We have a customer who rents out small handling machines, and their units get hard use: dusty halls, a new crew every few weeks, crashes during set-up. They need a linear module, one carriage driven along a straight line, hung overhead with the load underneath. Call it 300 a year, supplied without a motor. Working stroke is 1,100 mm with a 5 kg payload, its centre of mass up to 50 mm below the tool face, at 2 m/s and 10 m/s². It should come back to the same spot within 0.2 mm and sag no more than 0.5 mm under the load. Keep it under 4.5 kg, because one person holds it up while another puts the screws in.

It has to drop into their frames. Two cross members 1,100 mm apart each bring four M5 screws, 60 mm apart along the travel and 67 across. The end walls are 1,350 mm apart, 110 mm beyond one cross member and 140 mm beyond the other, and the module itself may hang no more than 75 mm below the cross members. Their tool plates use four M5 on 68 by 63 mm, plus two 4 mm dowels 63 mm apart across the travel. The motor is a 60 mm servo, 1.27 N m rated and 3.8 peak, with a 50 mm pilot, four M4 on a 70 mm circle and a 14 by 30 mm shaft. Some frames want it on the left, some on the right. The controller needs a home and a limit signal at 24 V on three-pole M8 plugs, and a broken wire has to stop the axis.

If the drive cuts out at 1 m/s with full load, the end stops must take it. Their fitter must also be able to take slack out of the drive on site, with hex keys and the tool still on. We're a small machining shop, so there's little room for dedicated tooling, and assembly is by hand at a bench.

## Design

**What the load asks of the axis**

The payload, carriage and moving belt or screw come to about 5.5 kg. At 10 m/s² that takes 55 N, and I allow 10 N for drag, so the drive must pull 65 N. A drive failure at 1 m/s leaves ½ × 5.5 × 1² = 2.75 J for the end stops. The frame leaves 75 mm of height, which decides most of the layout.

**Belt or screw**

A ball screw with a 20 mm lead would have to turn at 6,000 rpm for 2 m/s, and a slender screw 1.2 m long whirls well below that. A toothed belt has no such limit. I choose an S5M belt, 15 mm wide, on 18-tooth pulleys. One turn moves the carriage 90 mm, so 2 m/s is 1,333 rpm.

A belt loop slung below the beam would need 10 mm of hanger, 38 mm of beam and 31 mm of loop: 79 mm before there is any carriage. So the beam surrounds the belt. The working run lies in an open channel underneath, and the return run passes through a closed tunnel inside.

**Rollers outside, belt in the middle**

A size 15 profile rail with its block stands about 24 mm high. With hanger, beam and a 10 mm carriage plate that makes 82 mm, and even a smaller rail would sit where the belt runs. Instead, two hardened 6 mm shafts lie 34 mm apart along the beam's lower edges, and the carriage reaches up beside them with four grooved rollers.

Under acceleration the payload acts 62 mm below the belt: 50 N × 62 mm = 3.1 N m. Over the 43.5 mm between rollers that is about 36 N each, plus 14 N of weight. Two roller pins are concentric. The other two are eccentric by 0.4 mm and take out the play.

**The beam**

The section is 40 by 38 mm with about 595 mm² of metal, or 1.95 kg over 1,215 mm. A tunnel that long can't be milled, so an extrusion die is the main dedicated tool I spend. The alloy is 6063-T6. The shaft seats are extruded open, the shafts are laid in from the side, and the lips are rolled shut over them.

With a second moment of about 58,000 mm⁴, 55 N midway between the hangers gives 55 × 1,100³ / (48 × 70,000 × 58,000) = 0.4 mm of sag, without counting the steel shafts.

**From the motor to the belt**

At a pitch radius of 14.3 mm, 65 N needs 0.93 N m. The servo gives 1.27, so there is no reducer. Its peak of 3.8 N m pulls 265 N. I tension the belt to 270 N, so neither run goes slack. The jaw coupling is rated at 7.5 N m.

At rest the two runs load the pulley shaft with 540 N. At peak torque, with the carriage close to the drive pulley, nearly all of the 265 N is added to the short run, which makes about 800 N, or 400 N on each of the two 6800 bearings. Bending at the cross-pin hole is then 3.9 N m on 48 mm³, about 81 MPa. The hole's notch about doubles that, and it reverses at every turn, so the shaft's fatigue strength has yet to be worked out.

Both end blocks are the same part. Each has the same bore and screw pattern on both sides, so the motor fits left or right. The pocket's round floor lies 1.65 mm behind the belt, less than the 1.9 mm tooth, so the belt can't jump. The motor housing is 63 mm long, which lets the 30 mm motor shaft fill its coupling hub. Its face is stepped back 0.5 mm where it overhangs the beam, so it seats on the block alone. The coupling's screws are reached through a window 16 mm wide. A finger could reach the turning coupling through it too, so a 1.5 mm steel cover is held over it by two M3 screws, and comes off only while the motor's shaft is clamped.

**Tension set at the carriage**

A sliding idler would need a longer end block and a key in the narrow gap at the end wall. I put the adjustment in the carriage. Each belt end is clamped over seven teeth to a shoe, and the shoes slide into T-slots from the carriage's ends. An M3 jack screw draws each shoe inward. One goes fully home; the other sets the tension, has 5.8 mm left for later, and is locked by a set screw from the side. These screws are reached with the tool on.

**Stops and switches in a short space**

Each end has two hard rubber pads, 8 mm thick, on a 7075-T6 anchor. A 5 mm dowel carries the blow into the beam. I estimate 3.5 J in 4 mm at 2.5 kN, which puts 2,500 / 19.6 = 127 MPa of shear on the dowel.

A full-speed crash is 11 J. At the same force the pads would need about 17 mm more thickness at each end, and the module would grow from 1,319 to 1,353 mm, too long for the frame. So the controller's soft limits must cover full speed, which the buyer hasn't confirmed yet. They don't work before homing, when the axis must only creep, nor once the drive has cut out, so the carriage also needs catches that keep it and its load on the beam if a crash breaks the rollers; their grip and strength have to be worked out.

The pads leave 1,105 mm of travel. A flag trips the slotted photo sensors 1 mm before the pads. The sensors conduct while lit, so a broken wire reads as a stop. Their leads run to M8 plugs clipped under the hangers, and no cable moves.

**What the shop makes**

Hangers, end blocks, motor housing, carriage, belt clamps and shoes are milled from 6061-T6, and the stop anchors from 7075-T6. The carriage's roller bays and T-slots need T-slot cutters. A round groove in each slot's floor lets the drill chuck reach the jack screw's thread. Pulleys, their flanges and the bearing caps are turned from 6061-T6; the pulley teeth are milled and hard anodised. The shafts are turned and ground, and the roller pins are turned from 42CrMo4. The flag, sensor plates and window cover are laser cut from stainless sheet. Pads and oil felts are die-cut. Guide shafts, rollers, bearings, belt, coupling, sensors and fasteners are bought.

**Order of assembly and service**

1. Shafts are rolled into the beam, slot nuts slid in and the first stop fitted.
2. The carriage, with one belt end clamped, runs on from the idler end. Its eccentrics are set and the second stop goes on.
3. The end blocks are built aside, each cross pin pressed in through a 4 mm hole in the nose, then dowelled and screwed to the beam.
4. The drive shaft is turned to feed the belt round. Its free end is clamped, slid into the carriage and tensioned.
5. Motor housing, coupling, window cover, hangers, sensors and flag follow.

In service the caps pull out with a hook, and once the belt and the end block are off, the cross pin is driven out through the nose.

**Check against the brief**

The model below still lacks the softer end stops, the carriage's catches, wipers ahead of the rollers, a guard for the flag and thicker metal under the chuck groove; it can't be released until all are in.

- Stroke: met, 1,100 mm within the 1,103 between the switching points.
- Payload, speed and acceleration: met on torque, 0.93 of 1.27 N m. The rollers' life under 50 N along each axis isn't shown and needs a sum.
- Return within 0.2 mm: to be tested. At the far end the belt's stiffness is about 210 N/mm, so 10 N of drag shifts the carriage 0.05 mm.
- Sag: met by calculation, 0.4 of 0.5 mm.
- Mass: met, about 4.0 of 4.5 kg by adding up the pieces, somewhat over the 3.7 kg I aimed for; to be weighed.
- Frame: met, 1,319 of 1,350 mm long and 64.5 of 75 mm high, reaching 93 of 110 and 126 of 140 mm beyond the hangers' centres, with the frame's screw pattern as given.
- Tool plate: met, four M5 on 68 by 63 mm and two 4 mm dowel holes 63 mm apart.
- Motor interface and either side: met, with a 50 mm pilot, four M4 on 70 mm and a 14 mm bore, but the side is chosen when the axis is built. The shaft goes in from the opposite side with its stub toward the motor, and the carriage is turned so that flag and sensors lie opposite.
- Signals: met on 24 V, three-pole M8 plugs and a broken wire, which reads as a stop. The sensors are NPN; the buyer must be asked whether the controller takes that.
- Stop at 1 m/s: missed with the payload 50 mm down. The pads should take the 2.75 J (I estimate 3.5 J, to be tested). But at about 2 kN the payload tips the carriage: 1,800 N × 56 mm / 43.5 mm is 2.3 kN on a pair of rollers, or 1.2 kN along each roller's axis. That is more than I can ask of 17 mm rollers, so the pads must give way to stops with a longer, softer stroke, for which the frame leaves only 17 mm more length at the drive end and 14 mm at the other; whether that softens the blow enough for the rollers is still to be calculated.
- Taking up slack with the tool on: met for the belt, with 5.8 mm left to take up. The nuts under the roller pins open into the tool face, so resetting the guide needs the tool off.
- Dust: to be tested. The rollers are shielded, felts wipe the shafts, caps or the motor housing cover the pulley bearings' outer sides, and a plate covers the housing's window, but there are no bellows. The felts sit between the rollers, so the leading pair meets unwiped shaft and needs wipers ahead of it.
- Dedicated tooling: an extrusion die, a tool to roll the lips, drill jigs and simple cutting dies; not costed. It stays open until the shop knows the cost over 300 a year.

Other weak spots: the flag is a light vane and bends if pushed, so it needs a guard. The chuck groove leaves only 0.8 mm of metal at the tool face, which must be thickened. The hangers hold the beam lengthwise by clamping alone, so its position should be checked after a crash, and their grip must be calculated against the pads' 2.5 kN.

design.py (build123d, millimetres) builds the pieces and their assembly, and ends with product, the parts list, where each made piece names the folder of its shop programs. Its other words: bodies: what moves as one, the first standing still; joins: how the copies of a body hold; joints: a tree, each at 0 in the pose drawn; flexible: thin and springy; stops: copies that meet at the end of a range; couples: gears, screws, belts and cables; cables: drawn only; order: each copy with the way it comes from, and how far; show: about six seconds of the product at work; stands: false if it is held, hung or bolted down; mounted: what a wall, door or bench holds; set: formed after fitting; part_of: the larger machine; in_place: wound, tied or threaded where it sits; carries: the load of its use; yearly: how many are made in a year; spec: the ratings, loads, sizes and flows of such a product; tools: tool points with their payload. Part 1 of 2:

FILE: design.py
"""Belt-driven linear module, size 40, stroke 1100, mounted overhead.

A slotted beam hangs in two hangers. A roller carriage runs under it on two
guide shafts, drawn by a timing belt. It is sold without a motor.
X runs along the beam from the drive end. Heights are counted from the pulley axes.
"""
import math

from build123d import *


# Beam
BEAM_L, BEAM_W = 1215, 40
TOP, BEAM_BOTTOM = 23.5, -14.5
BEAM_CHAMFER, DIE_R = 1.5, 0.4
RELIEF_W, RELIEF_DEPTH = 15, 1
SLOT_OPEN, SLOT_LIP, SLOT_W = 5.2, 1.8, 8.3  # slot size 5, for sliding nuts 8 wide
TOP_SLOT_Y, TOP_SLOT_DEPTH = 13.5, 4.5
SIDE_SLOT_Z, SIDE_SLOT_DEPTH = 10, 5.5
WAIST_W, WAIST_Z, TOE = 36, -1, 0.9
GUIDE_D, GUIDE_Y, GUIDE_Z = 6, 17, -10
GUIDE_END = 1.5  # the shafts end short of both blocks
ROLLED_LIPS, OPEN_LIPS = (0.5, 6.2), (0.8, 7.7)  # height and width of the lips about each shaft
SEAT_PLAY = 0.2  # of the open seat, before its lips are rolled down
CHANNEL_W, CHANNEL_ROOF = 25, -1.3  # open channel for the belt, its clamps and the stop anchors
TUNNEL = [(8, 10.8), (9, 11.8), (9, 16.8), (7.3, 18.5), (7.3, 20.5)]  # half of the return run's tunnel
RIB_T = 7.5  # rib over the channel, for the anchors' screws and dowels
CELL = [(3.8, CHANNEL_ROOF + RIB_T), (5, 0.7), (12.5, 0.7), (12.5, 11.8), (11.3, 11.8), (8.7, 9.2)]  # half of the middle cell

# End block
BLOCK_L, BLOCK_BOTTOM, BLOCK_R = 49, -19.5, 7.5
CHIN_L, CHIN_H = 12, 16
PULLEY_X = 24
POCKET_W, POCKET_H, POCKET_R = 22.4, 34, 5  # its round floor leads the belt about the pulley, and is too close for a tooth to jump
PUNCH_D = 4  # hole in the nose, through which the cross pin is pressed in and driven out
NOTCH_X, NOTCH_R, NOTCH_DEPTH = 31, 3, 7.5
UPPER_SCREW, LOWER_SCREW, DOWEL = (14.3, 16.7), (16.3, -17), (16.3, 2)  # y, z
TIE_HOLE_D, TIE_THREAD = 3.2, 10.5
DOWEL_D, DOWEL_L, DOWEL_HOLE, DOWEL_DRILLED = 3, 10, 6, 6.5
DOWEL_PLAY = 0.03  # the dowels are pressed into the block and slip into the beam
GATE_L, GATE_H, GATE_DEPTH, GATE_R = 7.5, 8.4, 6.2, 2.2  # window through which slot nuts are added later
MOUNT_R, MOUNT_ANGLES, MOUNT_THREAD = 18, (0, 135, 225), 6
BEARING_BORE, BEARING_D, BEARING_W = 10, 19, 5  # 6800
CLIP_GROOVE_D, CLIP_GROOVE_W, CLIP_T = 20, 1.1, 1  # DIN 472 for a bore of 19
CLIP_RIM, CLIP_TAPER, CLIP_GAP, CLIP_LUG_W, CLIP_EYE_D = 2.3, 0.4, 4.4, 2.6, 1.3  # inverted ring JV 19, which takes that groove
LEAD_IN, EDGE = 0.3, 0.5
CAP_PLAY, CAP_GROOVE_D, CAP_GROOVE_W = 0.1, 17.3, 1.3  # squeezes the O-ring by 15%
PRY_AT, PRY_L, PRY_W, PRY_DEPTH, PRY_ANGLE = 7, 4, 2, 2, 45  # undercut notch at the cap's rim, for a hook
O_RING_BORE, O_RING_CORD = 17, 1

# Belt drive: S5M, 15 wide
BELT_PITCH, BELT_W, BELT_BACK, BELT_TEETH = 5, 15, 1.5, 518
TEETH, PULLEY_D, PULLEY_W = 18, 27.7, 16
GROOVE_W, GROOVE_DEPTH, TOOTH_R = 3.3, 1.9, 0.5
RIM_D, RIM_T, HUB_D, HUB_L, RIM_PLAY = 31, 1, 12.5, 3, 0.04
CROSS_PIN_D, CROSS_PIN_L, CROSS_PIN_WALL, CROSS_PIN_SLIT, CROSS_PIN_TIGHT = 3, 20, 0.6, 0.3, 0.06
BEARING_Y = PULLEY_W / 2 + HUB_L
CLIP_Y = BEARING_Y + BEARING_W
CLIP_PLAY = (CLIP_GROOVE_W - CLIP_T) / 2
CAP_T = BEAM_W / 2 - CLIP_Y - CLIP_PLAY - CLIP_T
JOURNAL_D, STUB_D, SHAFT_END = 10.01, 9.99, 40  # 10 m5 in the bearings and the pulley's H7 bore, 10 g6 in the coupling
TURN_SLOT_W, TURN_SLOT_DEPTH = 1.6, 1.5  # in the shaft's end, in line with its cross hole
BELT_R = PULLEY_D / 2 + BELT_BACK
LEAD = TEETH * BELT_PITCH  # 90 mm a turn
SPAN = BEAM_L + 2 * PULLEY_X
PRETENSION, BELT_STIFFNESS = 270, 130000  # N; 3.8 N m pull 265 N, so neither run goes slack. At home the long lower run sounds 31 Hz

# Motor housing, for a 60 mm servo: pilot 50 H7, four M4 on a circle of 70, shaft 14 x 30
HOUSING_D, HOUSING_FLATS, HOUSING_L, HOUSING_FLOOR = 61, 54, 63, 5
FLANGE, FLANGE_T, FLANGE_R = 62, 6, 3
PILOT_D, PILOT_DEPTH, ROOM_D, MOTOR_PCD, MOTOR_SHAFT_D = 50, 4, 49.4, 70, 14
WINDOW_W, WINDOW_R = 16, 2.2
COVER_L, COVER_W, COVER_T, COVER_R = 54, 28, 1.52, 2  # keeps fingers off the coupling
COVER_SCREW, COVER_THREAD = (11, 20), 7  # across, along; beside the window, where the wall is 4.9 thick
COVER_Y = HOUSING_L - FLANGE_T - 0.3 - COVER_L / 2  # it ends just short of the flange
SPIGOT_L, SPIGOT_PLAY, SHAFT_HOLE_D = 2.5, 0.04, 13
SETBACK = 0.5  # of its face where it overhangs beam and guide shaft, so that it seats on the block alone
SETBACK_X = PULLEY_X - SETBACK
COUPLING_D, COUPLING_L, COUPLING_HUB, JAW_L, JAW_ANGLE = 30, 35, 11, 12, 36
COUPLING_SCREW_R, COUPLING_SEAT, COUPLING_SLIT, COUPLING_TURN = 10.5, 4.5, 1, 24
AXIS_Z = FLANGE / 2

# Hangers
HANGER_L, HANGER_W, HANGER_T, HANGER_R = 69, 76, 10, 5
HANGER_HOLES, HANGER_SCREW_PITCH = (60, 67), 57  # four M5 for the machine's frame
SKIRT_W, SKIRT_GAP, SKIRT_H = 48, 40.1, 17  # the gap is milled 0.1 over the width of each batch of beams
HANGER_X, HANGER_PITCH = 38, 1100

# Stops: each pair of pads takes 3.5 J, the rated load at 1.1 m/s, in 4 mm and with 2.5 kN
BUFFER_L, PAD_T, PAD_SQUEEZE = 7.5, 8, 4
PAD_Y, PAD_TOP = 12.4, -15.6  # inner and upper edge
FOOT_L, FOOT_W, FOOT_TOP, FOOT_BOTTOM, FOOT_BEVEL = 5, 37.6, -14, -24.5, 3.8
FOOT_X = BUFFER_L - PAD_T  # the feet lie sunk in the end block
ANCHOR_BACK = FOOT_X - FOOT_L
LEG_X, ANCHOR_GAP, ARCH_Z = 3, 17, -11
CROWN_W, CROWN_L, CROWN_T = 24.4, 33, 6
ANCHOR_SCREWS, ANCHOR_HEAD_D, ANCHOR_HEAD_DEPTH = (17, 27), 8.2, 2.4
ANCHOR_DOWEL_X, ANCHOR_DOWEL_L, KEY_D = 8, 12, 5  # a dowel carries the blow into the beam
KEY_SEAT, KEY_REAMED, KEY_VENT_D = 5, 4.5, 3  # it stands on a ledge in the anchor, so it can't drop onto the belt
REBATE_PLAY, REBATE_R = 0.2, 2.2
REBATES = [(FOOT_W + 2 * REBATE_PLAY, FOOT_TOP + REBATE_R), (CROWN_W + 2 * REBATE_PLAY, CHANNEL_ROOF + REBATE_R)]  # width, top

# Carriage
CAR_L, CAR_W, CAR_R = 95, 76, 3
CAR_TOP, CAR_BOTTOM, CAR_FLOOR, CAR_GAP = -0.5, -26.5, -BELT_R, 45
CAR_X = BUFFER_L + CAR_L / 2
STROKE = BEAM_L - 2 * BUFFER_L - CAR_L  # 1105 between the buffers, 1103 between the switching points
WORKING_STROKE = 1100
OVERRUN = (STROKE - WORKING_STROKE) / 2
TOOL_HOLES, TOOL_THREAD, TOOL_SINK_D = (68, 63), 10, 6  # four M5 for the tool
TOOL_DOWEL_D = 4  # two holes 4 H7 locate the tool
ROLLER_BORE, ROLLER_D, ROLLER_W, ROLLER_RIM, ROLLER_REACH = 5, 17, 8, 7, 10.5  # LFR50/5-6
ROLLER_RACE_D, ROLLER_PLAY = 9, 0.02
ROLLER_X, ROLLER_Y = 21.75, GUIDE_Y + ROLLER_REACH
BAY_H, BAY_R, BAY_Y, FELT_WALL = 9.1, 18, 18.5, 29.7  # roller bays in the cheeks
BAY_Z = GUIDE_Z - ROLLER_W / 2 + BAY_H / 2  # the inner rings stand on the bays' floor
FELT_L, FELT_H, FELT_T = 24, 10.4, 10
OIL_X, OIL_D = 9.5, 3
PIN_HEAD_D, PIN_TIP_D, PIN_PLAY, THROW = 8, 4, 0.02, 0.4
PIN_L, PIN_THREAD, PIN_JOURNAL_L, PIN_CONE = 20.2, 5, 7.7, 30  # the journal ends short of the floor, so the nut clamps the ring
PIN_NUT_D, PIN_NUT_DEPTH = 12.5, 4  # room for the nut and its socket
PIN_KEY, PIN_KEY_DEPTH = 3, 2.5
ROLLER_SLACK = ROLLER_PLAY / 2 + PIN_PLAY  # radial play of race, journal and head, which the eccentrics take up without load
PRELOAD = 0.005  # beyond that, at the rail's widest place: just free of play, about 60 N on a roller
SET_IN = ROLLER_SLACK + PRELOAD
ECCENTRIC_TURN = math.degrees(math.asin(2 * SET_IN / THROW))
PIN_HEAD_L = CAR_TOP - GUIDE_Z - ROLLER_W / 2
SET_SCREW_Z, SET_SCREW_L, SET_SCREW_MOUTH = -19.2, 8, 4  # M3, in a countersunk mouth

# Belt holders: each end is clamped to a shoe in the open; the shoes slide into T-slots from the carriage's ends
CLAMP_TEETH, CLAMP_W, CLAMP_T = 7, 23.6, 6
CLAMP_L = CLAMP_TEETH * BELT_PITCH
LAND_GAP, LAND_H = 15.6, 1.4  # lands beside the belt let the clamp squeeze its back by 0.1
CLAMP_SCREWS, CLAMP_HOLE_D, CLAMP_HEAD_D, CLAMP_HEAD_DEPTH = (20, 19), 2.9, 5, 2.8
LUG_W, LUG_H = GROOVE_W - 0.1, 1.2  # two lugs of the shoe key into the clamp's middle groove
SHOE_W, SHOE_BOTTOM, SHOE_R, SHOE_PLAY, SOLE_W, SOLE_T = 25, -23, 5, 0.2, 28, 2
SHOE_H = CAR_FLOOR - SHOE_BOTTOM
BRIDGE = (-9, 6)  # between the slots; the jack screws draw both shoes toward it
JACK_Y, JACK_Z, JACK_HEAD_D, JACK_HEAD_DEPTH = 2.5, CAR_FLOOR - 3.8, 6, 9.5
CHUCK_WAY_R, CHUCK_WAY_DEPTH = 8, 2.7  # a round groove in each slot's floor lets the drill's and tap's chuck up to the bridge
LOCK_X, LOCK_Z, LOCK_L = 27.5, -18.1, 12
STRETCH = round(PRETENSION / BELT_STIFFNESS * (BELT_TEETH - 2 * CLAMP_TEETH) * BELT_PITCH, 1)  # 5.2 mm; the shoe can travel 11
FIXED_X = BRIDGE[0] - CLAMP_L / 2
SHOE_X = FIXED_X + CLAMP_L + 2 * SPAN + LEAD - BELT_TEETH * BELT_PITCH - STRETCH  # leaves 5.8 to the bridge, for retensioning

# Flag, sensors and plugs
FLAG_X, FLAG_SCREW_Z, FLAG_THREAD = 39.5, (-13, -20), 6.5
FLAG_W, FLAG_T, FLAG_R = 10, 1.52, 1.6
SWITCH_AHEAD = 1  # the flag's tip breaks each light beam this far before the buffer
FLAG_TIP_X, FLAG_TIP_W, FLAG_TIP_L = 1, PAD_SQUEEZE + 2 * SWITCH_AHEAD, 8  # it covers the beam until the pads are fully squeezed
FLAG_BOTTOM, FLAG_KNEE, FLAG_OUT, FLAG_IN = -24, -1.5, 7, 7
FLAG_SLOT_W, FLAG_SLOT_L = 3.4, 11.4
SENSOR_X = [CAR_X + FLAG_X + FLAG_TIP_X + travel + s * (FLAG_TIP_W / 2 - SWITCH_AHEAD) for travel, s in ((0, -1), (STROKE, 1))]
SENSOR_H, SENSOR_T, SENSOR_TAIL, SENSOR_EAR, EAR_T = 13.4, 6, 13.5, 9, 2.5
JAW_W, JAW_REACH, JAW_GAP = 6, 8, 5
SENSOR_R, SENSOR_SCREW = 1, (6, 4)  # along, across
PLATE_T, SINK_D = 3.04, 6.8
PLATE_SCREW_X, TAB_END, TAB_W, PLATE_PIN_L = -15.3, -20, 9.4, 6  # behind the sensor, so that it is trimmed while it switches
LEAD_D, LEAD_STUB = 2.3, 8
PLUG_X, PLUG_Y, PLUG_D, PLUG_L, PLUG_NOSE, PLUG_TAIL = 0, -29.5, 9, 17, 7, 6  # under each hanger's rim
HOLDER_L, HOLDER_WALL, HOLDER_MOUTH, HOLDER_THREAD = 8, 1, 8, 6
NUT_L, NUT_W, NUT_T, NUT_NECK, NUT_NECK_H = 7, 8, 2.6, 5, 1.5

PITCH = {2.5: 0.45, 3: 0.5, 4: 0.7, 5: 0.8}
TAP_DRILL = {2.5: 2.05, 3: 2.5, 4: 3.3, 5: 4.2}
M3_CLEAR, M4_CLEAR = 3.4, 4.5
BOTH = (-1, 1)
ON_FLOOR = (Align.CENTER, Align.CENTER, Align.MIN)
HANGING = (Align.CENTER, Align.CENTER, Align.MAX)


def facing(x, y, z, way):
    """A place whose z axis points the given way."""
    return Plane((x, y, z), z_dir=way).location


def across(x):
    """A plane across the beam, on which a sketch's x and y are the product's y and z."""
    return Plane.YZ.offset(x)


def whole(half):
    """A symmetric outline from its right half."""
    return [*half, *[(-y, z) for y, z in reversed(half)]]


def hole(*steps, point=False):
    """A round hole below z = 0, through (diameter, depth) corners; with a drill's point if it is blind."""
    d, depth = steps[-1]
    tip = depth + (0.3 * d if point else 0)
    corners = [(0, 0, 0), *[(d / 2, 0, -z) for d, z in steps], (0, 0, -tip)]
    return Solid.revolve(Face(Wire.make_polygon(corners)), 360, Axis.Z)


def drill_depth(d, thread):
    """How deep the core hole goes for a blind thread."""
    return thread + 2.5 * PITCH[d]


def tapped(d, thread):
    core = TAP_DRILL[d]
    return hole((d, 0), (d, thread), (core, thread), (core, drill_depth(d, thread)), point=True)


def plain(d, depth, point=False):
    return hole((d, 0), (d, depth), point=point)


def dowel_hole(dowel=DOWEL_D, play=0):
    d, core = dowel + play, dowel - 0.2
    return hole((d + 2 * LEAD_IN, 0), (d, LEAD_IN), (d, DOWEL_HOLE), (core, DOWEL_HOLE), (core, DOWEL_DRILLED), point=True)


def reamed(d, depth):
    """A through hole with a lead-in."""
    return hole((d + 2 * LEAD_IN, 0), (d, LEAD_IN), (d, depth))


def t_slot(depth):
    """A T-slot below a face at y = 0."""
    return whole([(SLOT_OPEN / 2, 0), (SLOT_OPEN / 2, -SLOT_LIP), (SLOT_W / 2, -SLOT_LIP), (SLOT_W / 2, -depth)][::-1])


def beam_section(rolled):
    """As extruded, the shafts' seats are open; rolled, their lips close over the shafts."""
    side, waist = BEAM_W / 2, WAIST_W / 2
    lip, lips_w = ROLLED_LIPS if rolled else OPEN_LIPS
    with BuildSketch() as section:
        Polygon(*whole([
            (CHANNEL_W / 2, CHANNEL_ROOF), (CHANNEL_W / 2, BEAM_BOTTOM), (waist - TOE, BEAM_BOTTOM),
            (waist + lip, GUIDE_Z - lips_w / 2), (waist + lip, GUIDE_Z + lips_w / 2), (waist, GUIDE_Z + lips_w / 2 + lip),
            (waist, WAIST_Z), (side, WAIST_Z), (side, TOP - BEAM_CHAMFER), (side - BEAM_CHAMFER, TOP),
            (RELIEF_W / 2, TOP), (RELIEF_W / 2, TOP - RELIEF_DEPTH)]), align=None)
        for void in (TUNNEL, CELL):
            Polygon(*whole(void), align=None, mode=Mode.SUBTRACT)
        for s in BOTH:
            with Locations((s * TOP_SLOT_Y, TOP)):
                Polygon(*t_slot(TOP_SLOT_DEPTH), align=None, mode=Mode.SUBTRACT)
            with Locations(Location((s * side, SIDE_SLOT_Z), -90 * s)):
                Polygon(*t_slot(SIDE_SLOT_DEPTH), align=None, mode=Mode.SUBTRACT)
        fillet(section.vertices(), DIE_R)
        if rolled:
            with Locations(*[(s * GUIDE_Y, GUIDE_Z) for s in BOTH]):
                Circle(GUIDE_D / 2, mode=Mode.SUBTRACT)
        else:
            with Locations(*[(s * (GUIDE_Y + GUIDE_D / 2), GUIDE_Z) for s in BOTH]):
                SlotCenterToCenter(GUIDE_D, GUIDE_D + SEAT_PLAY, mode=Mode.SUBTRACT)
    return section.sketch


def make_beam(rolled=True):
    section = beam_section(rolled)
    with BuildPart() as beam:
        extrude(across(0) * section, BEAM_L, dir=(1, 0, 0))
        for x, out in ((0, -1), (BEAM_L, 1)):
            with Locations(*[facing(x, s * UPPER_SCREW[0], UPPER_SCREW[1], (out, 0, 0)) for s in BOTH]):
                add(tapped(3, TIE_THREAD), mode=Mode.SUBTRACT)
            with Locations(*[facing(x, s * DOWEL[0], DOWEL[1], (out, 0, 0)) for s in BOTH]):
                add(dowel_hole(play=DOWEL_PLAY), mode=Mode.SUBTRACT)
            with Locations(*[facing(x - out * along, 0, CHANNEL_ROOF, (0, 0, -1)) for along in ANCHOR_SCREWS]):
                add(plain(4, RIB_T), mode=Mode.SUBTRACT)
            with Locations(facing(x - out * ANCHOR_DOWEL_X, 0, CHANNEL_ROOF, (0, 0, -1))):
                add(reamed(KEY_D, RIB_T), mode=Mode.SUBTRACT)
    return beam.part


def mount_holes():
    """The three housing screws about the pulley axis: outward, up."""
    return [(MOUNT_R * math.cos(math.radians(a)), MOUNT_R * math.sin(math.radians(a))) for a in MOUNT_ANGLES]


def make_end_block():
    """Origin on the face that meets the beam; x points outward. It takes the motor on either side."""
    side = BEAM_W / 2
    with BuildPart() as pocket:
        with BuildSketch(Plane.XZ):
            SlotCenterToCenter(2 * PULLEY_X, POCKET_H)
        extrude(amount=POCKET_W / 2, both=True)
        fillet(pocket.edges().filter_by(Plane.XZ), POCKET_R)
    with BuildPart() as block:
        with BuildSketch(Plane.XZ) as outline:
            Polygon((0, BLOCK_BOTTOM), (BLOCK_L - CHIN_L, BLOCK_BOTTOM), (BLOCK_L, BLOCK_BOTTOM + CHIN_H), (BLOCK_L, TOP), (0, TOP), align=None)
            fillet(outline.vertices().group_by(Axis.Y)[-1].sort_by(Axis.X)[-1], BLOCK_R)
        extrude(amount=side, both=True)
        chamfer(block.edges().filter_by(Plane.XZ).filter_by(lambda e: e.center().X > 1), EDGE)
        add(pocket.part, mode=Mode.SUBTRACT)
        with Locations(facing(BLOCK_L, 0, 0, (1, 0, 0))):
            add(plain(PUNCH_D, BLOCK_L - PULLEY_X), mode=Mode.SUBTRACT)
        # rebate for the stop anchor
        with BuildSketch(across(0)):
            for width, top in REBATES:
                with Locations((0, top)):
                    RectangleRounded(width, top - FOOT_BOTTOM, REBATE_R, align=(Align.CENTER, Align.MAX))
        extrude(amount=-ANCHOR_BACK, mode=Mode.SUBTRACT)
        # relieved corners for the heads of the tie screws
        with BuildSketch(across(NOTCH_X)):
            for s in BOTH:
                with Locations((s * UPPER_SCREW[0], UPPER_SCREW[1] + 2 * NOTCH_R)):
                    SlotCenterToCenter(4 * NOTCH_R, 2 * NOTCH_R, rotation=90)
                with Locations((s * (UPPER_SCREW[0] + NOTCH_DEPTH), TOP)):
                    Rectangle(2 * NOTCH_DEPTH, 2 * NOTCH_DEPTH)
                with Locations((s * (LOWER_SCREW[0] + NOTCH_R), LOWER_SCREW[1] - NOTCH_R)):
                    RectangleRounded(4 * NOTCH_R, 4 * NOTCH_R, NOTCH_R)
        extrude(amount=BLOCK_L, mode=Mode.SUBTRACT)
        # gates to the side slots
        with BuildSketch(across(0)):
            with Locations(*[(s * side, SIDE_SLOT_Z) for s in BOTH]):
                RectangleRounded(2 * GATE_DEPTH, GATE_H, GATE_R)
        extrude(amount=GATE_L, mode=Mode.SUBTRACT)
        for s in BOTH:
            groove = side - CLIP_Y
            with Locations(facing(PULLEY_X, s * side, 0, (0, s, 0))):
                add(hole((BEARING_D + 2 * EDGE, 0), (BEARING_D, EDGE), (BEARING_D, groove - CLIP_GROOVE_W), (CLIP_GROOVE_D, groove - CLIP_GROOVE_W),
                         (CLIP_GROOVE_D, groove), (BEARING_D, groove), (BEARING_D, side)), mode=Mode.SUBTRACT)
            with Locations(*[facing(PULLEY_X + u, s * side, v, (0, s, 0)) for u, v in mount_holes()]):
                add(tapped(3, MOUNT_THREAD), mode=Mode.SUBTRACT)
            with Locations(*[facing(0, s * y, z, (-1, 0, 0)) for y, z in (UPPER_SCREW, LOWER_SCREW)]):
                add(plain(TIE_HOLE_D, NOTCH_X), mode=Mode.SUBTRACT)
            with Locations(facing(0, s * DOWEL[0], DOWEL[1], (-1, 0, 0))):
                add(dowel_hole(), mode=Mode.SUBTRACT)
    return block.part


def make_motor_housing():
    """Origin on the drive block's side; y points toward the motor."""
    def at(y):
        return Plane((0, y, 0), x_dir=(1, 0, 0), z_dir=(0, 1, 0))

    neck = HOUSING_L - FLANGE_T
    with BuildPart() as housing:
        with BuildSketch(at(neck)):
            RectangleRounded(FLANGE, FLANGE, FLANGE_R)
        extrude(amount=FLANGE_T)
        chamfer(housing.edges().group_by(Axis.Y)[-1], EDGE)
        with BuildSketch(at(0)):
            Circle(HOUSING_D / 2)
            Rectangle(HOUSING_FLATS, HOUSING_FLATS, mode=Mode.INTERSECT)
        extrude(amount=neck)
        # step that clears the beam's side
        with BuildSketch(at(0)):
            with Locations((SETBACK_X, 0)):
                Rectangle(HOUSING_FLATS / 2, HOUSING_FLATS, align=(Align.MIN, Align.CENTER))
        extrude(amount=SETBACK, mode=Mode.SUBTRACT)
        with BuildSketch(at(0)):
            Circle((BEARING_D - SPIGOT_PLAY) / 2)
        extrude(amount=-SPIGOT_L)
        chamfer(housing.edges().group_by(Axis.Y)[0], LEAD_IN)
        room = HOUSING_L - HOUSING_FLOOR
        with Locations(at(HOUSING_L).location):
            add(hole((PILOT_D + 2 * EDGE, 0), (PILOT_D, EDGE), (PILOT_D, PILOT_DEPTH), (ROOM_D, PILOT_DEPTH), (ROOM_D, room),
                     (SHAFT_HOLE_D, room), (SHAFT_HOLE_D, HOUSING_L + SPIGOT_L)), mode=Mode.SUBTRACT)
            with PolarLocations(MOTOR_PCD / 2, 4, 45):
                add(plain(4, FLANGE_T), mode=Mode.SUBTRACT)
        with Locations(*[facing(-u, HOUSING_FLOOR, v, (0, 1, 0)) for u, v in mount_holes()]):
            add(plain(M3_CLEAR, HOUSING_FLOOR), mode=Mode.SUBTRACT)
        # window for the coupling's screws
        with BuildSketch(Plane.XY):
            with Locations((0, (HOUSING_FLOOR + neck) / 2)):
                RectangleRounded(WINDOW_W, neck - HOUSING_FLOOR - 2 * EDGE, WINDOW_R)
        extrude(amount=HOUSING_FLATS / 2, mode=Mode.SUBTRACT)
        with Locations(*[(x, COVER_Y + y, HOUSING_FLATS / 2) for x, y in cover_screws()]):
            add(plain(3, COVER_THREAD), mode=Mode.SUBTRACT)
    return housing.part


def cover_screws():
    return [(s * COVER_SCREW[0], s * COVER_SCREW[1]) for s in BOTH]


def make_window_cover():
    """Origin in the middle of the face that lies on the motor housing."""
    with BuildPart() as cover:
        with BuildSketch():
            RectangleRounded(COVER_W, COVER_L, COVER_R)
            with Locations(*cover_screws()):
                Circle(M3_CLEAR / 2, mode=Mode.SUBTRACT)
        extrude(amount=COVER_T)
    return cover.part


def holder_screws():
    """A hanger takes the plug's clip either way round."""
    return [(s * (PLUG_X + HOLDER_L / 2), s * PLUG_Y) for s in (1, -1)]


def make_hanger():
    """Origin in the face that lies on the beam."""
    with BuildPart() as hanger:
        with BuildSketch():
            RectangleRounded(HANGER_L, HANGER_W, HANGER_R)
            with GridLocations(*HANGER_HOLES, 2, 2):
                Circle(5 / 2, mode=Mode.SUBTRACT)
        extrude(amount=HANGER_T)
        with BuildSketch():
            Rectangle(HANGER_L, SKIRT_W)
            Rectangle(HANGER_L, SKIRT_GAP, mode=Mode.SUBTRACT)
        extrude(amount=-SKIRT_H)
        with Locations(*[facing(s * HANGER_SCREW_PITCH / 2, SKIRT_W / 2, SIDE_SLOT_Z - TOP, (0, 1, 0)) for s in BOTH]):
            add(plain(M3_CLEAR, SKIRT_W), mode=Mode.SUBTRACT)
        with Locations(*[facing(x, y, 0, (0, 0, -1)) for x, y in holder_screws()]):
            add(tapped(3, HOLDER_THREAD), mode=Mode.SUBTRACT)
    return hanger.part


def foot_edge():
    """The bevelled outer edge of an anchor's foot and of its pad (y, z)."""
    return [(FOOT_W / 2 - FOOT_BEVEL, FOOT_BOTTOM), (FOOT_W / 2, FOOT_BOTTOM + FOOT_BEVEL)]


def make_stop_anchor():
    """Bridges the belt, is dowelled and screwed into the beam's channel and takes the block's lower screws; x points into the beam."""
    under = CHANNEL_ROOF - CROWN_T
    arch, top = [(ANCHOR_GAP / 2, ARCH_Z)], [(CROWN_W / 2, FOOT_TOP), (CROWN_W / 2, CHANNEL_ROOF)]
    with BuildPart() as anchor:
        with BuildSketch(across(ANCHOR_BACK)):
            Polygon(*whole([*arch, (ANCHOR_GAP / 2, FOOT_BOTTOM), *foot_edge(), (FOOT_W / 2, FOOT_TOP), *top]), align=None)
            with Locations(*[(s * LOWER_SCREW[0], LOWER_SCREW[1]) for s in BOTH]):
                Circle(3 / 2, mode=Mode.SUBTRACT)
        extrude(amount=FOOT_L)
        with BuildSketch(across(FOOT_X)):
            Polygon(*whole([*arch, (ANCHOR_GAP / 2, FOOT_TOP), *top]), align=None)
        extrude(amount=LEG_X - FOOT_X)
        with BuildSketch(Plane.XY.offset(under)):
            Rectangle(CROWN_L, CROWN_W, align=(Align.MIN, Align.CENTER))
        extrude(amount=CROWN_T)
        with Locations((ANCHOR_DOWEL_X, 0, CHANNEL_ROOF)):
            core = KEY_D - 0.2
            add(hole((KEY_D + 2 * LEAD_IN, 0), (KEY_D, LEAD_IN), (KEY_D, KEY_REAMED), (core, KEY_REAMED + (KEY_D - core) / 2), (core, KEY_SEAT),
                     (KEY_VENT_D, KEY_SEAT), (KEY_VENT_D, CROWN_T)), mode=Mode.SUBTRACT)
        with Locations(*[facing(x, 0, under, (0, 0, -1)) for x in ANCHOR_SCREWS]):
            add(hole((ANCHOR_HEAD_D, 0), (ANCHOR_HEAD_D, ANCHOR_HEAD_DEPTH), (M4_CLEAR, ANCHOR_HEAD_DEPTH), (M4_CLEAR, CROWN_T)), mode=Mode.SUBTRACT)
    return anchor.part


def pad_corners():
    return [(PAD_Y, FOOT_BOTTOM), *foot_edge(), (FOOT_W / 2, PAD_TOP), (PAD_Y, PAD_TOP)]


def make_buffer_pad():
    """Hard nitrile rubber, 90 Shore A."""
    with BuildPart() as pad:
        with BuildSketch() as outline:
            Polygon(*pad_corners(), align=None)
            fillet(outline.vertices(), EDGE)
        extrude(amount=PAD_T)
    return pad.part


def make_bearing_cap():
    """Pushed in up to the circlip and held by its O-ring; a hook in its notch pulls it out."""
    with BuildPart() as cap:
        Cylinder((BEARING_D - CAP_PLAY) / 2, CAP_T, align=HANGING)
        chamfer(cap.edges().filter_by(GeomType.CIRCLE), LEAD_IN)
        with BuildSketch(Plane.XY.offset(-CAP_T / 2)):
            Circle(BEARING_D / 2)
            Circle(CAP_GROOVE_D / 2, mode=Mode.SUBTRACT)
        extrude(amount=CAP_GROOVE_W / 2, both=True, mode=Mode.SUBTRACT)
        with BuildSketch(Plane(Location((PRY_AT, 0, 0), (0, PRY_ANGLE, 0)))):
            SlotOverall(PRY_L, PRY_W, rotation=90)
        extrude(amount=PRY_DEPTH, both=True, mode=Mode.SUBTRACT)
    return cap.part


def pulley_section():
    with BuildSketch() as section:
        Circle(PULLEY_D / 2)
        with PolarLocations(PULLEY_D / 2 - GROOVE_DEPTH + GROOVE_W / 2, TEETH):
            Circle(GROOVE_W / 2, mode=Mode.SUBTRACT)
        fillet(section.vertices().filter_by(lambda v: abs(math.hypot(v.X, v.Y) - PULLEY_D / 2) < 0.01), TOOTH_R)
    return section.sketch


def make_pulley():
    section = pulley_section()
    with BuildPart() as pulley:
        extrude(section, PULLEY_W / 2, both=True)
        for s in BOTH:
            with Locations(facing(0, 0, s * PULLEY_W / 2, (0, 0, s))):
                add(hole((BEARING_BORE + 2 * LEAD_IN, 0), (BEARING_BORE, LEAD_IN), (BEARING_BORE, PULLEY_W / 2)), mode=Mode.SUBTRACT)
        Cylinder(CROSS_PIN_D / 2, PULLEY_D, rotation=(0, 90, 0), mode=Mode.SUBTRACT)
    return pulley.part


def make_pulley_flange():
    """Keeps the belt on the teeth; its hub is the spacer to the bearing's inner ring."""
    bore = (BEARING_BORE + RIM_PLAY) / 2
    with BuildPart() as flange:
        with BuildSketch(Plane.XZ):
            Polygon((bore + LEAD_IN, 0), (RIM_D / 2 - EDGE, 0), (RIM_D / 2, EDGE), (RIM_D / 2, RIM_T), (HUB_D / 2, RIM_T),
                    (HUB_D / 2, HUB_L), (bore + LEAD_IN, HUB_L), (bore, HUB_L - LEAD_IN), (bore, LEAD_IN), align=None)
        revolve(axis=Axis.Z)
    return flange.part


def pulley_shaft(end):
    """Journals for bearings 6800; origin at the cross pin."""
    with BuildPart() as shaft:
        Cylinder(JOURNAL_D / 2, 2 * CLIP_Y)
        if end > CLIP_Y:
            Cylinder(STUB_D / 2, end, align=ON_FLOOR)
        rims = shaft.edges().filter_by(GeomType.CIRCLE).group_by(Axis.Z)
        chamfer(rims[0] + rims[-1], EDGE)
        Cylinder(CROSS_PIN_D / 2, 2 * BEARING_BORE, rotation=(0, 90, 0), mode=Mode.SUBTRACT)
        with Locations((0, 0, -CLIP_Y)):
            Box(2 * BEARING_BORE, TURN_SLOT_W, TURN_SLOT_DEPTH, align=ON_FLOOR, mode=Mode.SUBTRACT)
    return shaft.part


def make_drive_shaft():
    return pulley_shaft(SHAFT_END)


def make_idler_shaft():
    return pulley_shaft(CLIP_Y)


def clamp_screws():
    return [(a * CLAMP_SCREWS[0] / 2, b * CLAMP_SCREWS[1] / 2) for a in BOTH for b in BOTH]


def shoe_slots():
    """Middle and length of each T-slot, from the bridge out through the carriage's end."""
    ends = [s * (CAR_L / 2 + 2 * SHOE_R) for s in BOTH]
    return [((face + end) / 2, abs(end - face)) for face, end in zip(BRIDGE, ends)]


def make_carriage():
    """Origin over its middle, at the height of the pulley axes. The tool face is its underside."""
    side, height = CAR_W / 2, CAR_TOP - CAR_BOTTOM
    ledge = CAR_TOP - BAY_Z - BAY_H / 2
    with BuildPart() as chuck_way:
        Sphere(CHUCK_WAY_R)
        Cylinder(CHUCK_WAY_R, CAR_L / 2, align=ON_FLOOR)
    with BuildPart() as carriage:
        with BuildSketch(Plane.XY.offset(CAR_BOTTOM)):
            RectangleRounded(CAR_L, CAR_W, CAR_R)
        extrude(amount=height)
        chamfer(carriage.edges().filter_by(Plane.XY), EDGE)
        with BuildSketch(Plane.XY.offset(CAR_FLOOR)):
            Rectangle(CAR_L, CAR_GAP)
        extrude(amount=height, mode=Mode.SUBTRACT)
        # bays for the rollers, with the felt's recess between them
        with BuildSketch(Plane.XY.offset(BAY_Z)):
            with GridLocations(2 * ROLLER_X, 2 * BAY_Y, 2, 2):
                Circle(BAY_R)
            Rectangle(2 * ROLLER_X, 2 * FELT_WALL)
        extrude(amount=BAY_H / 2, both=True, mode=Mode.SUBTRACT)
        with Locations((0, 0, CAR_TOP)):
            with GridLocations(2 * ROLLER_X, 2 * ROLLER_Y, 2, 2):
                add(hole((PIN_HEAD_D + 2 * EDGE, 0), (PIN_HEAD_D, EDGE), (PIN_HEAD_D, ledge + 1), (PIN_TIP_D, ledge + 1), (PIN_TIP_D, height)), mode=Mode.SUBTRACT)
            with GridLocations(2 * OIL_X, 2 * ROLLER_Y, 2, 2):
                add(plain(OIL_D, ledge), mode=Mode.SUBTRACT)
            with GridLocations(*TOOL_HOLES, 2, 2):
                core = TAP_DRILL[5]
                add(hole((TOOL_SINK_D, 0), (core, (TOOL_SINK_D - core) / 2), (core, height - TOOL_THREAD), (5, height - TOOL_THREAD), (5, height)), mode=Mode.SUBTRACT)
        with Locations(*[facing(a * ROLLER_X, s * ROLLER_Y, CAR_BOTTOM, (0, 0, -1)) for a in BOTH for s in BOTH]):
            add(plain(PIN_NUT_D, PIN_NUT_DEPTH), mode=Mode.SUBTRACT)
        with Locations(*[facing(0, s * TOOL_HOLES[1] / 2, CAR_BOTTOM, (0, 0, -1)) for s in BOTH]):
            add(dowel_hole(TOOL_DOWEL_D), mode=Mode.SUBTRACT)
        # T-slots for the shoes, the jack screws' threads in the bridge, and the lock screw's from the far side
        for width, depth in ((SHOE_W, SHOE_H), (SOLE_W, SOLE_T + SHOE_PLAY)):
            with BuildSketch(Plane.XY.offset(SHOE_BOTTOM)):
                for x, length in shoe_slots():
                    with Locations((x, 0)):
                        RectangleRounded(length, width + SHOE_PLAY, SHOE_R)
            extrude(amount=depth, mode=Mode.SUBTRACT)
        with Locations(*[facing(x + s * (CHUCK_WAY_R + EDGE), s * JACK_Y, SHOE_BOTTOM - CHUCK_WAY_DEPTH + CHUCK_WAY_R, (s, 0, 0)) for x, s in zip(BRIDGE, BOTH)]):
            add(chuck_way.part, mode=Mode.SUBTRACT)
        with Locations(*[facing(x, s * JACK_Y, JACK_Z, (s, 0, 0)) for x, s in zip(BRIDGE, BOTH)]):
            add(plain(3, BRIDGE[1] - BRIDGE[0]), mode=Mode.SUBTRACT)
        with Locations(facing(LOCK_X, side, LOCK_Z, (0, 1, 0))):
            reach = side - SHOE_W / 2
            add(hole((M3_CLEAR, 0), (M3_CLEAR, reach - LOCK_L), (3, reach - LOCK_L), (3, reach)), mode=Mode.SUBTRACT)
        # set screws for the pins, and the flag's screws at either end
        with Locations(*[facing(a * ROLLER_X, s * side, SET_SCREW_Z, (0, s, 0)) for a in BOTH for s in BOTH]):
            add(hole((SET_SCREW_MOUTH, 0), (3, (SET_SCREW_MOUTH - 3) / 2), (3, side - ROLLER_Y)), mode=Mode.SUBTRACT)
        with Locations(*[facing(a * FLAG_X, -side, z, (0, -1, 0)) for a in BOTH for z in FLAG_SCREW_Z]):
            add(tapped(3, FLAG_THREAD), mode=Mode.SUBTRACT)
    return carriage.part


def pin_cone(throw):
    """Diameter and length of the cone that leads from a pin's tip up to its journal."""
    d = ROLLER_BORE - PIN_PLAY + (2 * throw + 0.2 if throw else 0)
    return d, (d - PIN_TIP_D + PIN_PLAY) / 2 / math.tan(math.radians(PIN_CONE))


def axle(throw):
    """Head and tip sit in the cheek; a nut on the tip draws the head down on the roller's inner ring. Origin under the head."""
    crest, tip, (d, cone) = PIN_TIP_D / 2, (PIN_TIP_D - PIN_PLAY) / 2, pin_cone(throw)
    with BuildPart() as pin:
        with BuildSketch(Plane.XZ):
            Polygon((0, -PIN_L), (crest - EDGE, -PIN_L), (crest, EDGE - PIN_L), (crest, PIN_THREAD - PIN_L), (tip, PIN_THREAD - PIN_L),
                    (tip, -PIN_JOURNAL_L), (d / 2, cone - PIN_JOURNAL_L), (d / 2, 0), (0, 0), align=None)
        revolve(axis=Axis.Z)
        if throw:
            with Locations((throw, 0, 0)):
                Cylinder((ROLLER_BORE - PIN_PLAY) / 2, PIN_L, align=HANGING, mode=Mode.INTERSECT)
        Cylinder((PIN_HEAD_D - PIN_PLAY) / 2, PIN_HEAD_L, align=ON_FLOOR)
        chamfer(pin.edges().group_by(Axis.Z)[-1], LEAD_IN)
        with BuildSketch(Plane.XY.offset(PIN_HEAD_L)):
            RegularPolygon(PIN_KEY / 2, 6, major_radius=False)
        extrude(amount=-PIN_KEY_DEPTH, mode=Mode.SUBTRACT)
        with Locations((0, 0, PIN_HEAD_L)):
            add(plain(PIN_KEY, PIN_KEY_DEPTH + EDGE, point=True), mode=Mode.SUBTRACT)
    return pin.part


def make_roller_pin():
    return axle(0)


def make_eccentric_pin():
    return axle(THROW)


def make_oil_felt():
    with BuildPart() as felt:
        with BuildSketch():
            RectangleRounded(FELT_L, FELT_H, EDGE)
        extrude(amount=FELT_T)
    return felt.part


def make_belt_clamp():
    """Seven S5M grooves; origin in the tips of its teeth."""
    with BuildPart() as clamp:
        with BuildSketch(Plane.XZ):
            with Locations((0, -LAND_H)):
                Rectangle(CLAMP_L, LAND_H + CLAMP_T, align=(Align.CENTER, Align.MIN))
                with GridLocations(BELT_PITCH, 0, CLAMP_TEETH, 1):
                    SlotOverall(2 * (LAND_H + GROOVE_DEPTH), GROOVE_W, rotation=90, mode=Mode.SUBTRACT)
        extrude(amount=CLAMP_W / 2, both=True)
        Box(CLAMP_L, LAND_GAP, LAND_H, align=HANGING, mode=Mode.SUBTRACT)
        with Locations(*[(x, y, CLAMP_T) for x, y in clamp_screws()]):
            add(plain(2.5, CLAMP_T), mode=Mode.SUBTRACT)
    return clamp.part


def make_tension_shoe():
    """Origin under its sole; the belt leaves it toward +x."""
    with BuildPart() as shoe:
        for width, height in ((SOLE_W, SOLE_T), (SHOE_W, SHOE_H)):
            with BuildSketch():
                RectangleRounded(CLAMP_L, width, SHOE_R)
            extrude(amount=height)
        with BuildSketch(Plane.XY.offset(SHOE_H)):
            Rectangle(LUG_W, CLAMP_W)
            Rectangle(LUG_W, LAND_GAP, mode=Mode.SUBTRACT)
        extrude(amount=LUG_H)
        # the clamp's screws, their heads in notches
        with Locations(*[(x, y, SHOE_H) for x, y in clamp_screws()]):
            add(plain(CLAMP_HOLE_D, SHOE_H), mode=Mode.SUBTRACT)
        with BuildSketch():
            with Locations(*[(x, y + math.copysign(CLAMP_HEAD_D / 2, y)) for x, y in clamp_screws()]):
                SlotCenterToCenter(CLAMP_HEAD_D, CLAMP_HEAD_D, rotation=90)
        extrude(amount=CLAMP_HEAD_DEPTH, mode=Mode.SUBTRACT)
        with Locations(facing(CLAMP_L / 2, JACK_Y, JACK_Z - SHOE_BOTTOM, (1, 0, 0))):
            add(hole((JACK_HEAD_D, 0), (JACK_HEAD_D, JACK_HEAD_DEPTH), (M3_CLEAR, JACK_HEAD_DEPTH), (M3_CLEAR, CLAMP_L)), mode=Mode.SUBTRACT)
    return shoe.part


def flag_line():
    """The middle of the flag's strip (y, z), from the carriage's side."""
    y = -FLAG_T / 2
    return [(y, FLAG_BOTTOM), (y, FLAG_KNEE), (y - FLAG_OUT, FLAG_KNEE), (y - FLAG_OUT, SIDE_SLOT_Z), (FLAG_IN, SIDE_SLOT_Z)]


def make_flag():
    with BuildPart() as flag:
        with BuildSketch(across(0)):
            with BuildLine():
                FilletPolyline(*flag_line(), radius=FLAG_R + FLAG_T / 2)
            trace(line_width=FLAG_T)
        extrude(amount=FLAG_W / 2, both=True)
        with BuildSketch(Plane.XZ):
            with Locations((0, sum(FLAG_SCREW_Z) / 2)):
                SlotOverall(FLAG_SLOT_L, FLAG_SLOT_W, rotation=90)
        extrude(amount=FLAG_T, mode=Mode.SUBTRACT)
        with BuildSketch(Plane.XY.offset(SIDE_SLOT_Z)):
            with Locations((0, FLAG_IN - FLAG_TIP_L / 2)):
                Rectangle(FLAG_W, FLAG_TIP_L)
            with Locations((FLAG_TIP_X, FLAG_IN - FLAG_TIP_L / 2)):
                Rectangle(FLAG_TIP_W, FLAG_TIP_L, mode=Mode.SUBTRACT)
        extrude(amount=FLAG_T, both=True, mode=Mode.SUBTRACT)
    return flag.part


def make_sensor_plate():
    """Origin on the beam's side, under the sensor's light beam; a pin there runs in the slot and keeps it square."""
    with BuildPart() as plate:
        with BuildSketch():
            for tail, width in ((-SENSOR_TAIL, SENSOR_H), (TAB_END, TAB_W)):
                with Locations(((SENSOR_EAR + tail) / 2, 0)):
                    RectangleRounded(SENSOR_EAR - tail, width, SENSOR_R)
            with Locations(*[(SENSOR_SCREW[0], s * SENSOR_SCREW[1]) for s in BOTH]):
                Circle(2.5 / 2, mode=Mode.SUBTRACT)
            Circle(KEY_D / 2, mode=Mode.SUBTRACT)
        extrude(amount=PLATE_T)
        with Locations((PLATE_SCREW_X, 0, PLATE_T)):
            CounterSinkHole(M3_CLEAR / 2, SINK_D / 2, counter_sink_angle=90)
    return plate.part


# Bought parts

def ring(bore, outside, width, align=ON_FLOOR):
    with BuildPart() as part:
        Cylinder(outside / 2, width, align=align)
        Cylinder(bore / 2, width, align=align, mode=Mode.SUBTRACT)
    return part.part


def make_bearing_inner():
    return ring(BEARING_BORE, 12.9, BEARING_W)


def make_bearing_outer():
    return ring(13.3, BEARING_D, BEARING_W)


def make_circlip():
    """Its lugs point outward, into the groove, so that it clears the bearing's inner ring."""
    r, eye_y = CLIP_GROOVE_D / 2, (CLIP_GAP + CLIP_LUG_W) / 2
    eye_x = math.sqrt((r - CLIP_RIM / 2) ** 2 - eye_y ** 2)
    with BuildPart() as clip:
        with BuildSketch():
            Rectangle(CLIP_GROOVE_D, CLIP_GAP + 2 * CLIP_LUG_W, align=(Align.MIN, Align.CENTER))
            Circle(r, mode=Mode.INTERSECT)
            with Locations((-CLIP_TAPER, 0)):
                Circle(r - CLIP_TAPER)
            Circle(r - CLIP_RIM, mode=Mode.SUBTRACT)
            Rectangle(CLIP_GROOVE_D, CLIP_GAP, align=(Align.MIN, Align.CENTER), mode=Mode.SUBTRACT)
            with Locations(*[(eye_x, s * eye_y) for s in BOTH]):
                Circle(CLIP_EYE_D / 2, mode=Mode.SUBTRACT)
        extrude(amount=CLIP_T)
    return clip.part


def make_o_ring():
    with BuildPart() as o_ring:
        Torus((O_RING_BORE + O_RING_CORD) / 2, O_RING_CORD / 2)
    return o_ring.part


def make_cross_pin():
    """Spring pin ISO 8752, 3.4 across when free; drawn as its hole closes it"""
    with BuildPart() as pin:
        with BuildSketch():
            Circle((CROSS_PIN_D + CROSS_PIN_TIGHT) / 2)
            Circle(CROSS_PIN_D / 2 - CROSS_PIN_WALL, mode=Mode.SUBTRACT)
            Rectangle(CROSS_PIN_D, CROSS_PIN_SLIT, align=(Align.MIN, Align.CENTER), mode=Mode.SUBTRACT)
        extrude(amount=CROSS_PIN_L)
    return pin.part


def make_roller_inner():
    return ring(ROLLER_BORE, ROLLER_RACE_D - ROLLER_PLAY, ROLLER_W, Align.CENTER)


def make_roller_outer():
    """The gothic arch touches the guide shaft at two points."""
    shift, contact = 0.6, math.radians(30)
    with BuildSketch() as arch:
        for s, mode in zip(BOTH, (Mode.ADD, Mode.INTERSECT)):
            with Locations((ROLLER_REACH + shift * math.cos(contact), s * shift * math.sin(contact))):
                Circle(GUIDE_D / 2 + shift, mode=mode)
    with BuildPart() as roller:
        with BuildSketch(Plane.XZ):
            with Locations((ROLLER_RACE_D / 2, 0)):
                Rectangle((ROLLER_D - ROLLER_RACE_D) / 2, ROLLER_RIM, align=(Align.MIN, Align.CENTER))
            add(arch.sketch, mode=Mode.SUBTRACT)
        revolve(axis=Axis.Z)
    return roller.part


def make_guide_shaft():
    with BuildPart() as shaft:
        Cylinder(GUIDE_D / 2, BEAM_L - 2 * GUIDE_END, align=ON_FLOOR)
        chamfer(shaft.edges().filter_by(GeomType.CIRCLE), EDGE)
    return shaft.part


def belt_teeth():
    """How far along the tensioned belt each tooth lies from the underside of the drive pulley; in the clamps it isn't stretched."""
    start, free = -(PULLEY_X + CAR_X + BRIDGE[0]), BELT_TEETH - 2 * CLAMP_TEETH
    return [start + (k + 0.5) * BELT_PITCH + STRETCH * min(max((k + 0.5 - CLAMP_TEETH) / free, 0), 1) for k in range(BELT_TEETH)]


def make_belt():
    """Origin on the drive pulley's axis."""
    span, pitch_r, tooth_d = SPAN, LEAD / (2 * math.pi), GROOVE_W - 0.1
    r, wrap = PULLEY_D / 2 - GROOVE_DEPTH + GROOVE_W / 2, LEAD / 2

    def tooth(s):
        if s < 0:
            return -s, -r
        if s < wrap:
            return -r * math.sin(s / pitch_r), -r * math.cos(s / pitch_r)
        if s < wrap + span:
            return s - wrap, r
        s -= wrap + span
        return (span + r * math.sin(s / pitch_r), r * math.cos(s / pitch_r)) if s < wrap else (span + wrap - s, -r)

    with BuildPart() as belt:
        with BuildSketch(Plane.XZ):
            with Locations((span / 2, 0)):
                SlotCenterToCenter(span, 2 * BELT_R)
                SlotCenterToCenter(span, PULLEY_D, mode=Mode.SUBTRACT)
            with Locations(*[tooth(s) for s in belt_teeth()]):
                Circle(tooth_d / 2)
        extrude(amount=BELT_W / 2, both=True)
    return belt.part


def jaws(first):
    """Three jaws of the coupling, from the given angle on."""
    with BuildSketch() as sketch:
        with PolarLocations(0, 3, first):
            rise = COUPLING_D * math.tan(math.radians(JAW_ANGLE / 2))
            Polygon((0, 0), (COUPLING_D, -rise), (COUPLING_D, rise), align=None)
        Circle(COUPLING_D / 2, mode=Mode.INTERSECT)
        Circle(8, mode=Mode.SUBTRACT)
    return sketch.sketch


def coupling_hub(bore, way):
    """Origin in the coupling's middle; the hub lies on the given side of it."""
    claws, face = jaws(60 + 30 * way), way * (COUPLING_L / 2 - COUPLING_HUB)
    with BuildPart() as hub:
        with BuildSketch(Plane.XY.offset(face)):
            Circle(COUPLING_D / 2)
            Circle(bore / 2, mode=Mode.SUBTRACT)
            Rectangle(COUPLING_D, COUPLING_SLIT, align=(Align.MIN, Align.CENTER), mode=Mode.SUBTRACT)
        extrude(amount=way * COUPLING_HUB)
        extrude(Plane.XY.offset(face) * claws, JAW_L, dir=(0, 0, -way))
        seat = COUPLING_D / 2 - COUPLING_SEAT
        with Locations(facing(COUPLING_SCREW_R, -COUPLING_D / 2, face + way * COUPLING_HUB / 2, (0, -1, 0))):
            add(hole((6, 0), (6, seat), (M3_CLEAR, seat), (M3_CLEAR, COUPLING_D / 2), (3, COUPLING_D / 2), (3, COUPLING_D)), mode=Mode.SUBTRACT)
    return hub.part


def make_shaft_hub():
    return coupling_hub(BEARING_BORE, -1)


def make_motor_hub():
    return coupling_hub(MOTOR_SHAFT_D, 1)


def make_spider():
    claws = [jaws(30), jaws(90)]
    with BuildPart() as spider:
        with BuildSketch():
            Circle(COUPLING_D / 2 - 0.2)
            Circle(5.5, mode=Mode.SUBTRACT)
            add(claws, mode=Mode.SUBTRACT)
        extrude(amount=COUPLING_L / 2 - COUPLING_HUB, both=True)
    return spider.part


def make_sensor():
    """Origin on its mounting face, under the light beam."""
    with BuildPart() as sensor:
        with BuildSketch():
            with Locations(((SENSOR_EAR - SENSOR_TAIL) / 2, 0)):
                RectangleRounded(SENSOR_EAR + SENSOR_TAIL, SENSOR_H, SENSOR_R)
            with Locations(*[(SENSOR_SCREW[0], s * SENSOR_SCREW[1]) for s in BOTH]):
                Circle(2.7 / 2, mode=Mode.SUBTRACT)
        extrude(amount=SENSOR_T)
        with Locations((JAW_W / 2, 0, EAR_T)):
            Box(SENSOR_EAR, SENSOR_H, SENSOR_T, align=(Align.MIN, Align.CENTER, Align.MIN), mode=Mode.SUBTRACT)
        with BuildSketch(Plane.XY.offset(SENSOR_T)):
            Rectangle(JAW_W, SENSOR_H)
            Rectangle(JAW_W, JAW_GAP, mode=Mode.SUBTRACT)
        extrude(amount=JAW_REACH)
        chamfer(sensor.edges().group_by(Axis.Z)[-1].filter_by(Axis.X), EDGE)
    return sensor.part

def make_sensor_plug():
    """M8, three poles, IEC 61076-2-104: the uneven contacts key it. Origin where its body meets the lead's sleeve."""
    with BuildPart() as plug:
        with BuildSketch(Plane.XZ):
            Polygon((0, -PLUG_TAIL), (LEAD_D / 2 + EDGE, -PLUG_TAIL), (LEAD_D, 0), (PLUG_D / 2, 0), (PLUG_D / 2, PLUG_L),
                    (8 / 2, PLUG_L), (8 / 2, PLUG_L + PLUG_NOSE), (0, PLUG_L + PLUG_NOSE), align=None)
        revolve(axis=Axis.Z)
        with BuildSketch(Plane.XY.offset(PLUG_L + PLUG_NOSE)):
            Circle(2.9)
            with Locations((-1.7, 0), (1.7, 0), (0, 1.7)):
                Circle(0.5, mode=Mode.SUBTRACT)
        extrude(amount=-6, mode=Mode.SUBTRACT)
    return plug.part


def make_plug_clip():
    """Origin on its back, between the jaws and the screw's tab."""
    centre = -HOLDER_WALL - PLUG_D / 2
    with BuildPart() as clip:
        with BuildSketch(across(0)):
            with Locations((0, centre)):
                Circle(PLUG_D / 2 + HOLDER_WALL)
            Rectangle(HOLDER_MOUTH, 2 * HOLDER_WALL, align=(Align.CENTER, Align.MAX))
            with Locations((0, centre)):
                Circle(PLUG_D / 2, mode=Mode.SUBTRACT)
                Rectangle(HOLDER_MOUTH, PLUG_D, align=(Align.CENTER, Align.MAX), mode=Mode.SUBTRACT)
        extrude(amount=-HOLDER_L)
        with BuildSketch():
            with Locations((HOLDER_L / 2, 0)):
                Rectangle(HOLDER_L, HOLDER_MOUTH)
                Circle(M3_CLEAR / 2, mode=Mode.SUBTRACT)
        extrude(amount=-HOLDER_WALL)
    return clip.part


def make_slot_nut():
    """Origin in the shoulders that bear on the slot's lips."""
    with BuildPart() as nut:
        Box(NUT_L, NUT_W, NUT_T, align=HANGING)
        Box(NUT_L, NUT_NECK, NUT_NECK_H, align=ON_FLOOR)
        Hole(3 / 2)
    return nut.part


def screw(d, length, head, key, top):
    """A socket screw: head is its outline (radius, height) from the shank outward."""
    with BuildPart() as part:
        with BuildSketch(Plane.XZ):
            Polygon((0, -length), (0.38 * d, -length), (d / 2, 0.12 * d - length), *head, (0, top), align=None)
        revolve(axis=Axis.Z)
        with BuildSketch(Plane.XY.offset(top)):
            RegularPolygon(key / 2, 6, major_radius=False)
        extrude(amount=-0.35 * d, mode=Mode.SUBTRACT)
    return part.part


def make_cap_screw(d, length):
    r, key = {2.5: (2.25, 2), 3: (2.75, 2.5)}[d]
    return screw(d, length, [(d / 2, 0), (r, 0), (r, 0.9 * d), (0.9 * r, d)], key, d)


def make_button_screw(d, length):
    r, h, key = {2.5: (2.35, 1.4, 1.5), 3: (2.85, 1.65, 2), 4: (3.8, 2.2, 2.5)}[d]
    return screw(d, length, [(d / 2, 0), (r, 0), (r, 0.15 * h), (0.9 * r, 0.4 * h), (0.7 * r, 0.75 * h), (0.45 * r, h)], key, h)


def make_sunk_screw(length):
    return screw(3, length, [(1.5, -1.86), (3.36, 0)], 2, 0)


def make_set_screw(d, length):
    return screw(d, length, [(d / 2, 0)], d / 2, 0)


def make_pin_nut():
    with BuildPart() as nut:
        with BuildSketch():
            RegularPolygon(7 / 2, 6, major_radius=False)
            Circle(4 / 2, mode=Mode.SUBTRACT)
        extrude(amount=3.2)
    return nut.part


def make_dowel(d, length):
    with BuildPart() as dowel:
        Cylinder(d / 2, length, align=ON_FLOOR)
        chamfer(dowel.edges().filter_by(GeomType.CIRCLE), d / 10)
    return dowel.part


# Places
BEAM = Location((0, 0, AXIS_Z))
ENDS = [BEAM * Rot(0, 0, 180), BEAM * Pos(BEAM_L, 0, 0)]  # drive end, idler end; x points outward
STOPS = [end * Rot(0, 0, 180) for end in ENDS]
HUB_X = [-PULLEY_X, BEAM_L + PULLEY_X]
HUB_TURNS = [min((s - middle for s in belt_teeth()), key=abs) * 360 / LEAD for middle in (LEAD / 4, SPAN + 3 * LEAD / 4)]  # grooves to the belt's teeth
HUBS = [BEAM * Pos(x, 0, 0) * Rot(-90, 0, turn) for x, turn in zip(HUB_X, HUB_TURNS)]  # z points to the motor's side
HUB_SIDES = [hub * Rot(turn, 0, 0) for hub in HUBS for turn in (180, 0)]  # z points outward
CAPS = [HUB_SIDES[k] * Pos(0, 0, BEAM_W / 2) for k in (0, 2, 3)]  # the motor housing closes the fourth bore
COUPLING = HUBS[0] * Pos(0, 0, SHAFT_END - COUPLING_HUB + COUPLING_L / 2) * Rot(0, 0, -COUPLING_TURN - HUB_TURNS[0])
COVER = BEAM * Pos(HUB_X[0], BEAM_W / 2 + COVER_Y, HOUSING_FLATS / 2)
HANGERS = [BEAM * Pos(HANGER_X + k * HANGER_PITCH, 0, TOP) for k in (0, 1)]
CAR = BEAM * Pos(CAR_X, -SET_IN, 0)
ECCENTRIC_X = ROLLER_X + THROW * math.cos(math.radians(ECCENTRIC_TURN))
ROLLERS = [(a * x, y) for x, y in ((ECCENTRIC_X, 2 * SET_IN - ROLLER_Y), (ROLLER_X, ROLLER_Y)) for a in BOTH]  # near pair, far pair
PIN_Z = CAR_TOP - PIN_HEAD_L
SHOES = [CAR * Pos(x, 0, SHOE_BOTTOM) * Rot(0, 0, turn) for x, turn in ((FIXED_X, 180), (SHOE_X, 0))]  # the fixed one, the tensioning one
PADS = [stop * Pos(x, 0, 0) * Rot(0, 0, turn) * across(0).location for stop in STOPS for x, turn in ((BUFFER_L, 180), (FOOT_X, 0))]
PLUG_CLIPS = [place * Pos(PLUG_X, PLUG_Y, 0) for place in HANGERS]


def on_slot(x, s):
    """On the side slot of that side, z pointing outward."""
    return BEAM * Plane((x, s * BEAM_W / 2, SIDE_SLOT_Z), x_dir=(1, 0, 0), z_dir=(0, s, 0)).location


HANGER_SCREWS = [on_slot(HANGER_X + k * HANGER_PITCH + a * HANGER_SCREW_PITCH / 2, s) for k in (0, 1) for s in BOTH for a in BOTH]
SENSORS = [on_slot(x, -1) for x in SENSOR_X]
PLATE_SCREWS = [place * Pos(PLATE_SCREW_X, 0, 0) for place in SENSORS]

if __name__ == "__main__":
    block, hanger, anchor, pad, cap = make_end_block(), make_hanger(), make_stop_anchor(), make_buffer_pad(), make_bearing_cap()
    pulley, flange, clamp, felt, plate = make_pulley(), make_pulley_flange(), make_belt_clamp(), make_oil_felt(), make_sensor_plate()
    roller_pin, eccentric_pin, guide, sensor, slot_nut = make_roller_pin(), make_eccentric_pin(), make_guide_shaft(), make_sensor(), make_slot_nut()
    inner, outer, circlip, o_ring, shoe = make_bearing_inner(), make_bearing_outer(), make_circlip(), make_o_ring(), make_tension_shoe()
    roller_inner, roller_outer, pin_nut, plug, plug_clip = make_roller_inner(), make_roller_outer(), make_pin_nut(), make_sensor_plug(), make_plug_clip()
    dowel, anchor_dowel, plate_pin = make_dowel(DOWEL_D, DOWEL_L), make_dowel(KEY_D, ANCHOR_DOWEL_L), make_dowel(KEY_D, PLATE_PIN_L)
    cross_pin, set_screw, sunk = make_cross_pin(), make_set_screw(3, SET_SCREW_L), make_sunk_screw(8)
    m3x40, m3x30, m3x12, m3x10, m25x12 = [make_cap_screw(*size) for size in ((3, 40), (3, 30), (3, 12), (3, 10), (2.5, 12))]
    b4x10, b3x8, b3x6, b25x5 = [make_button_screw(*size) for size in ((4, 10), (3, 8), (3, 6), (2.5, 5))]
    assembly = Compound(children=[
        BEAM * make_beam(),  # Beam-1
        *[BEAM * facing(GUIDE_END, s * GUIDE_Y, GUIDE_Z, (1, 0, 0)) * guide for s in BOTH],  # Guide shaft
        *[place * hanger for place in HANGERS],  # Hanger
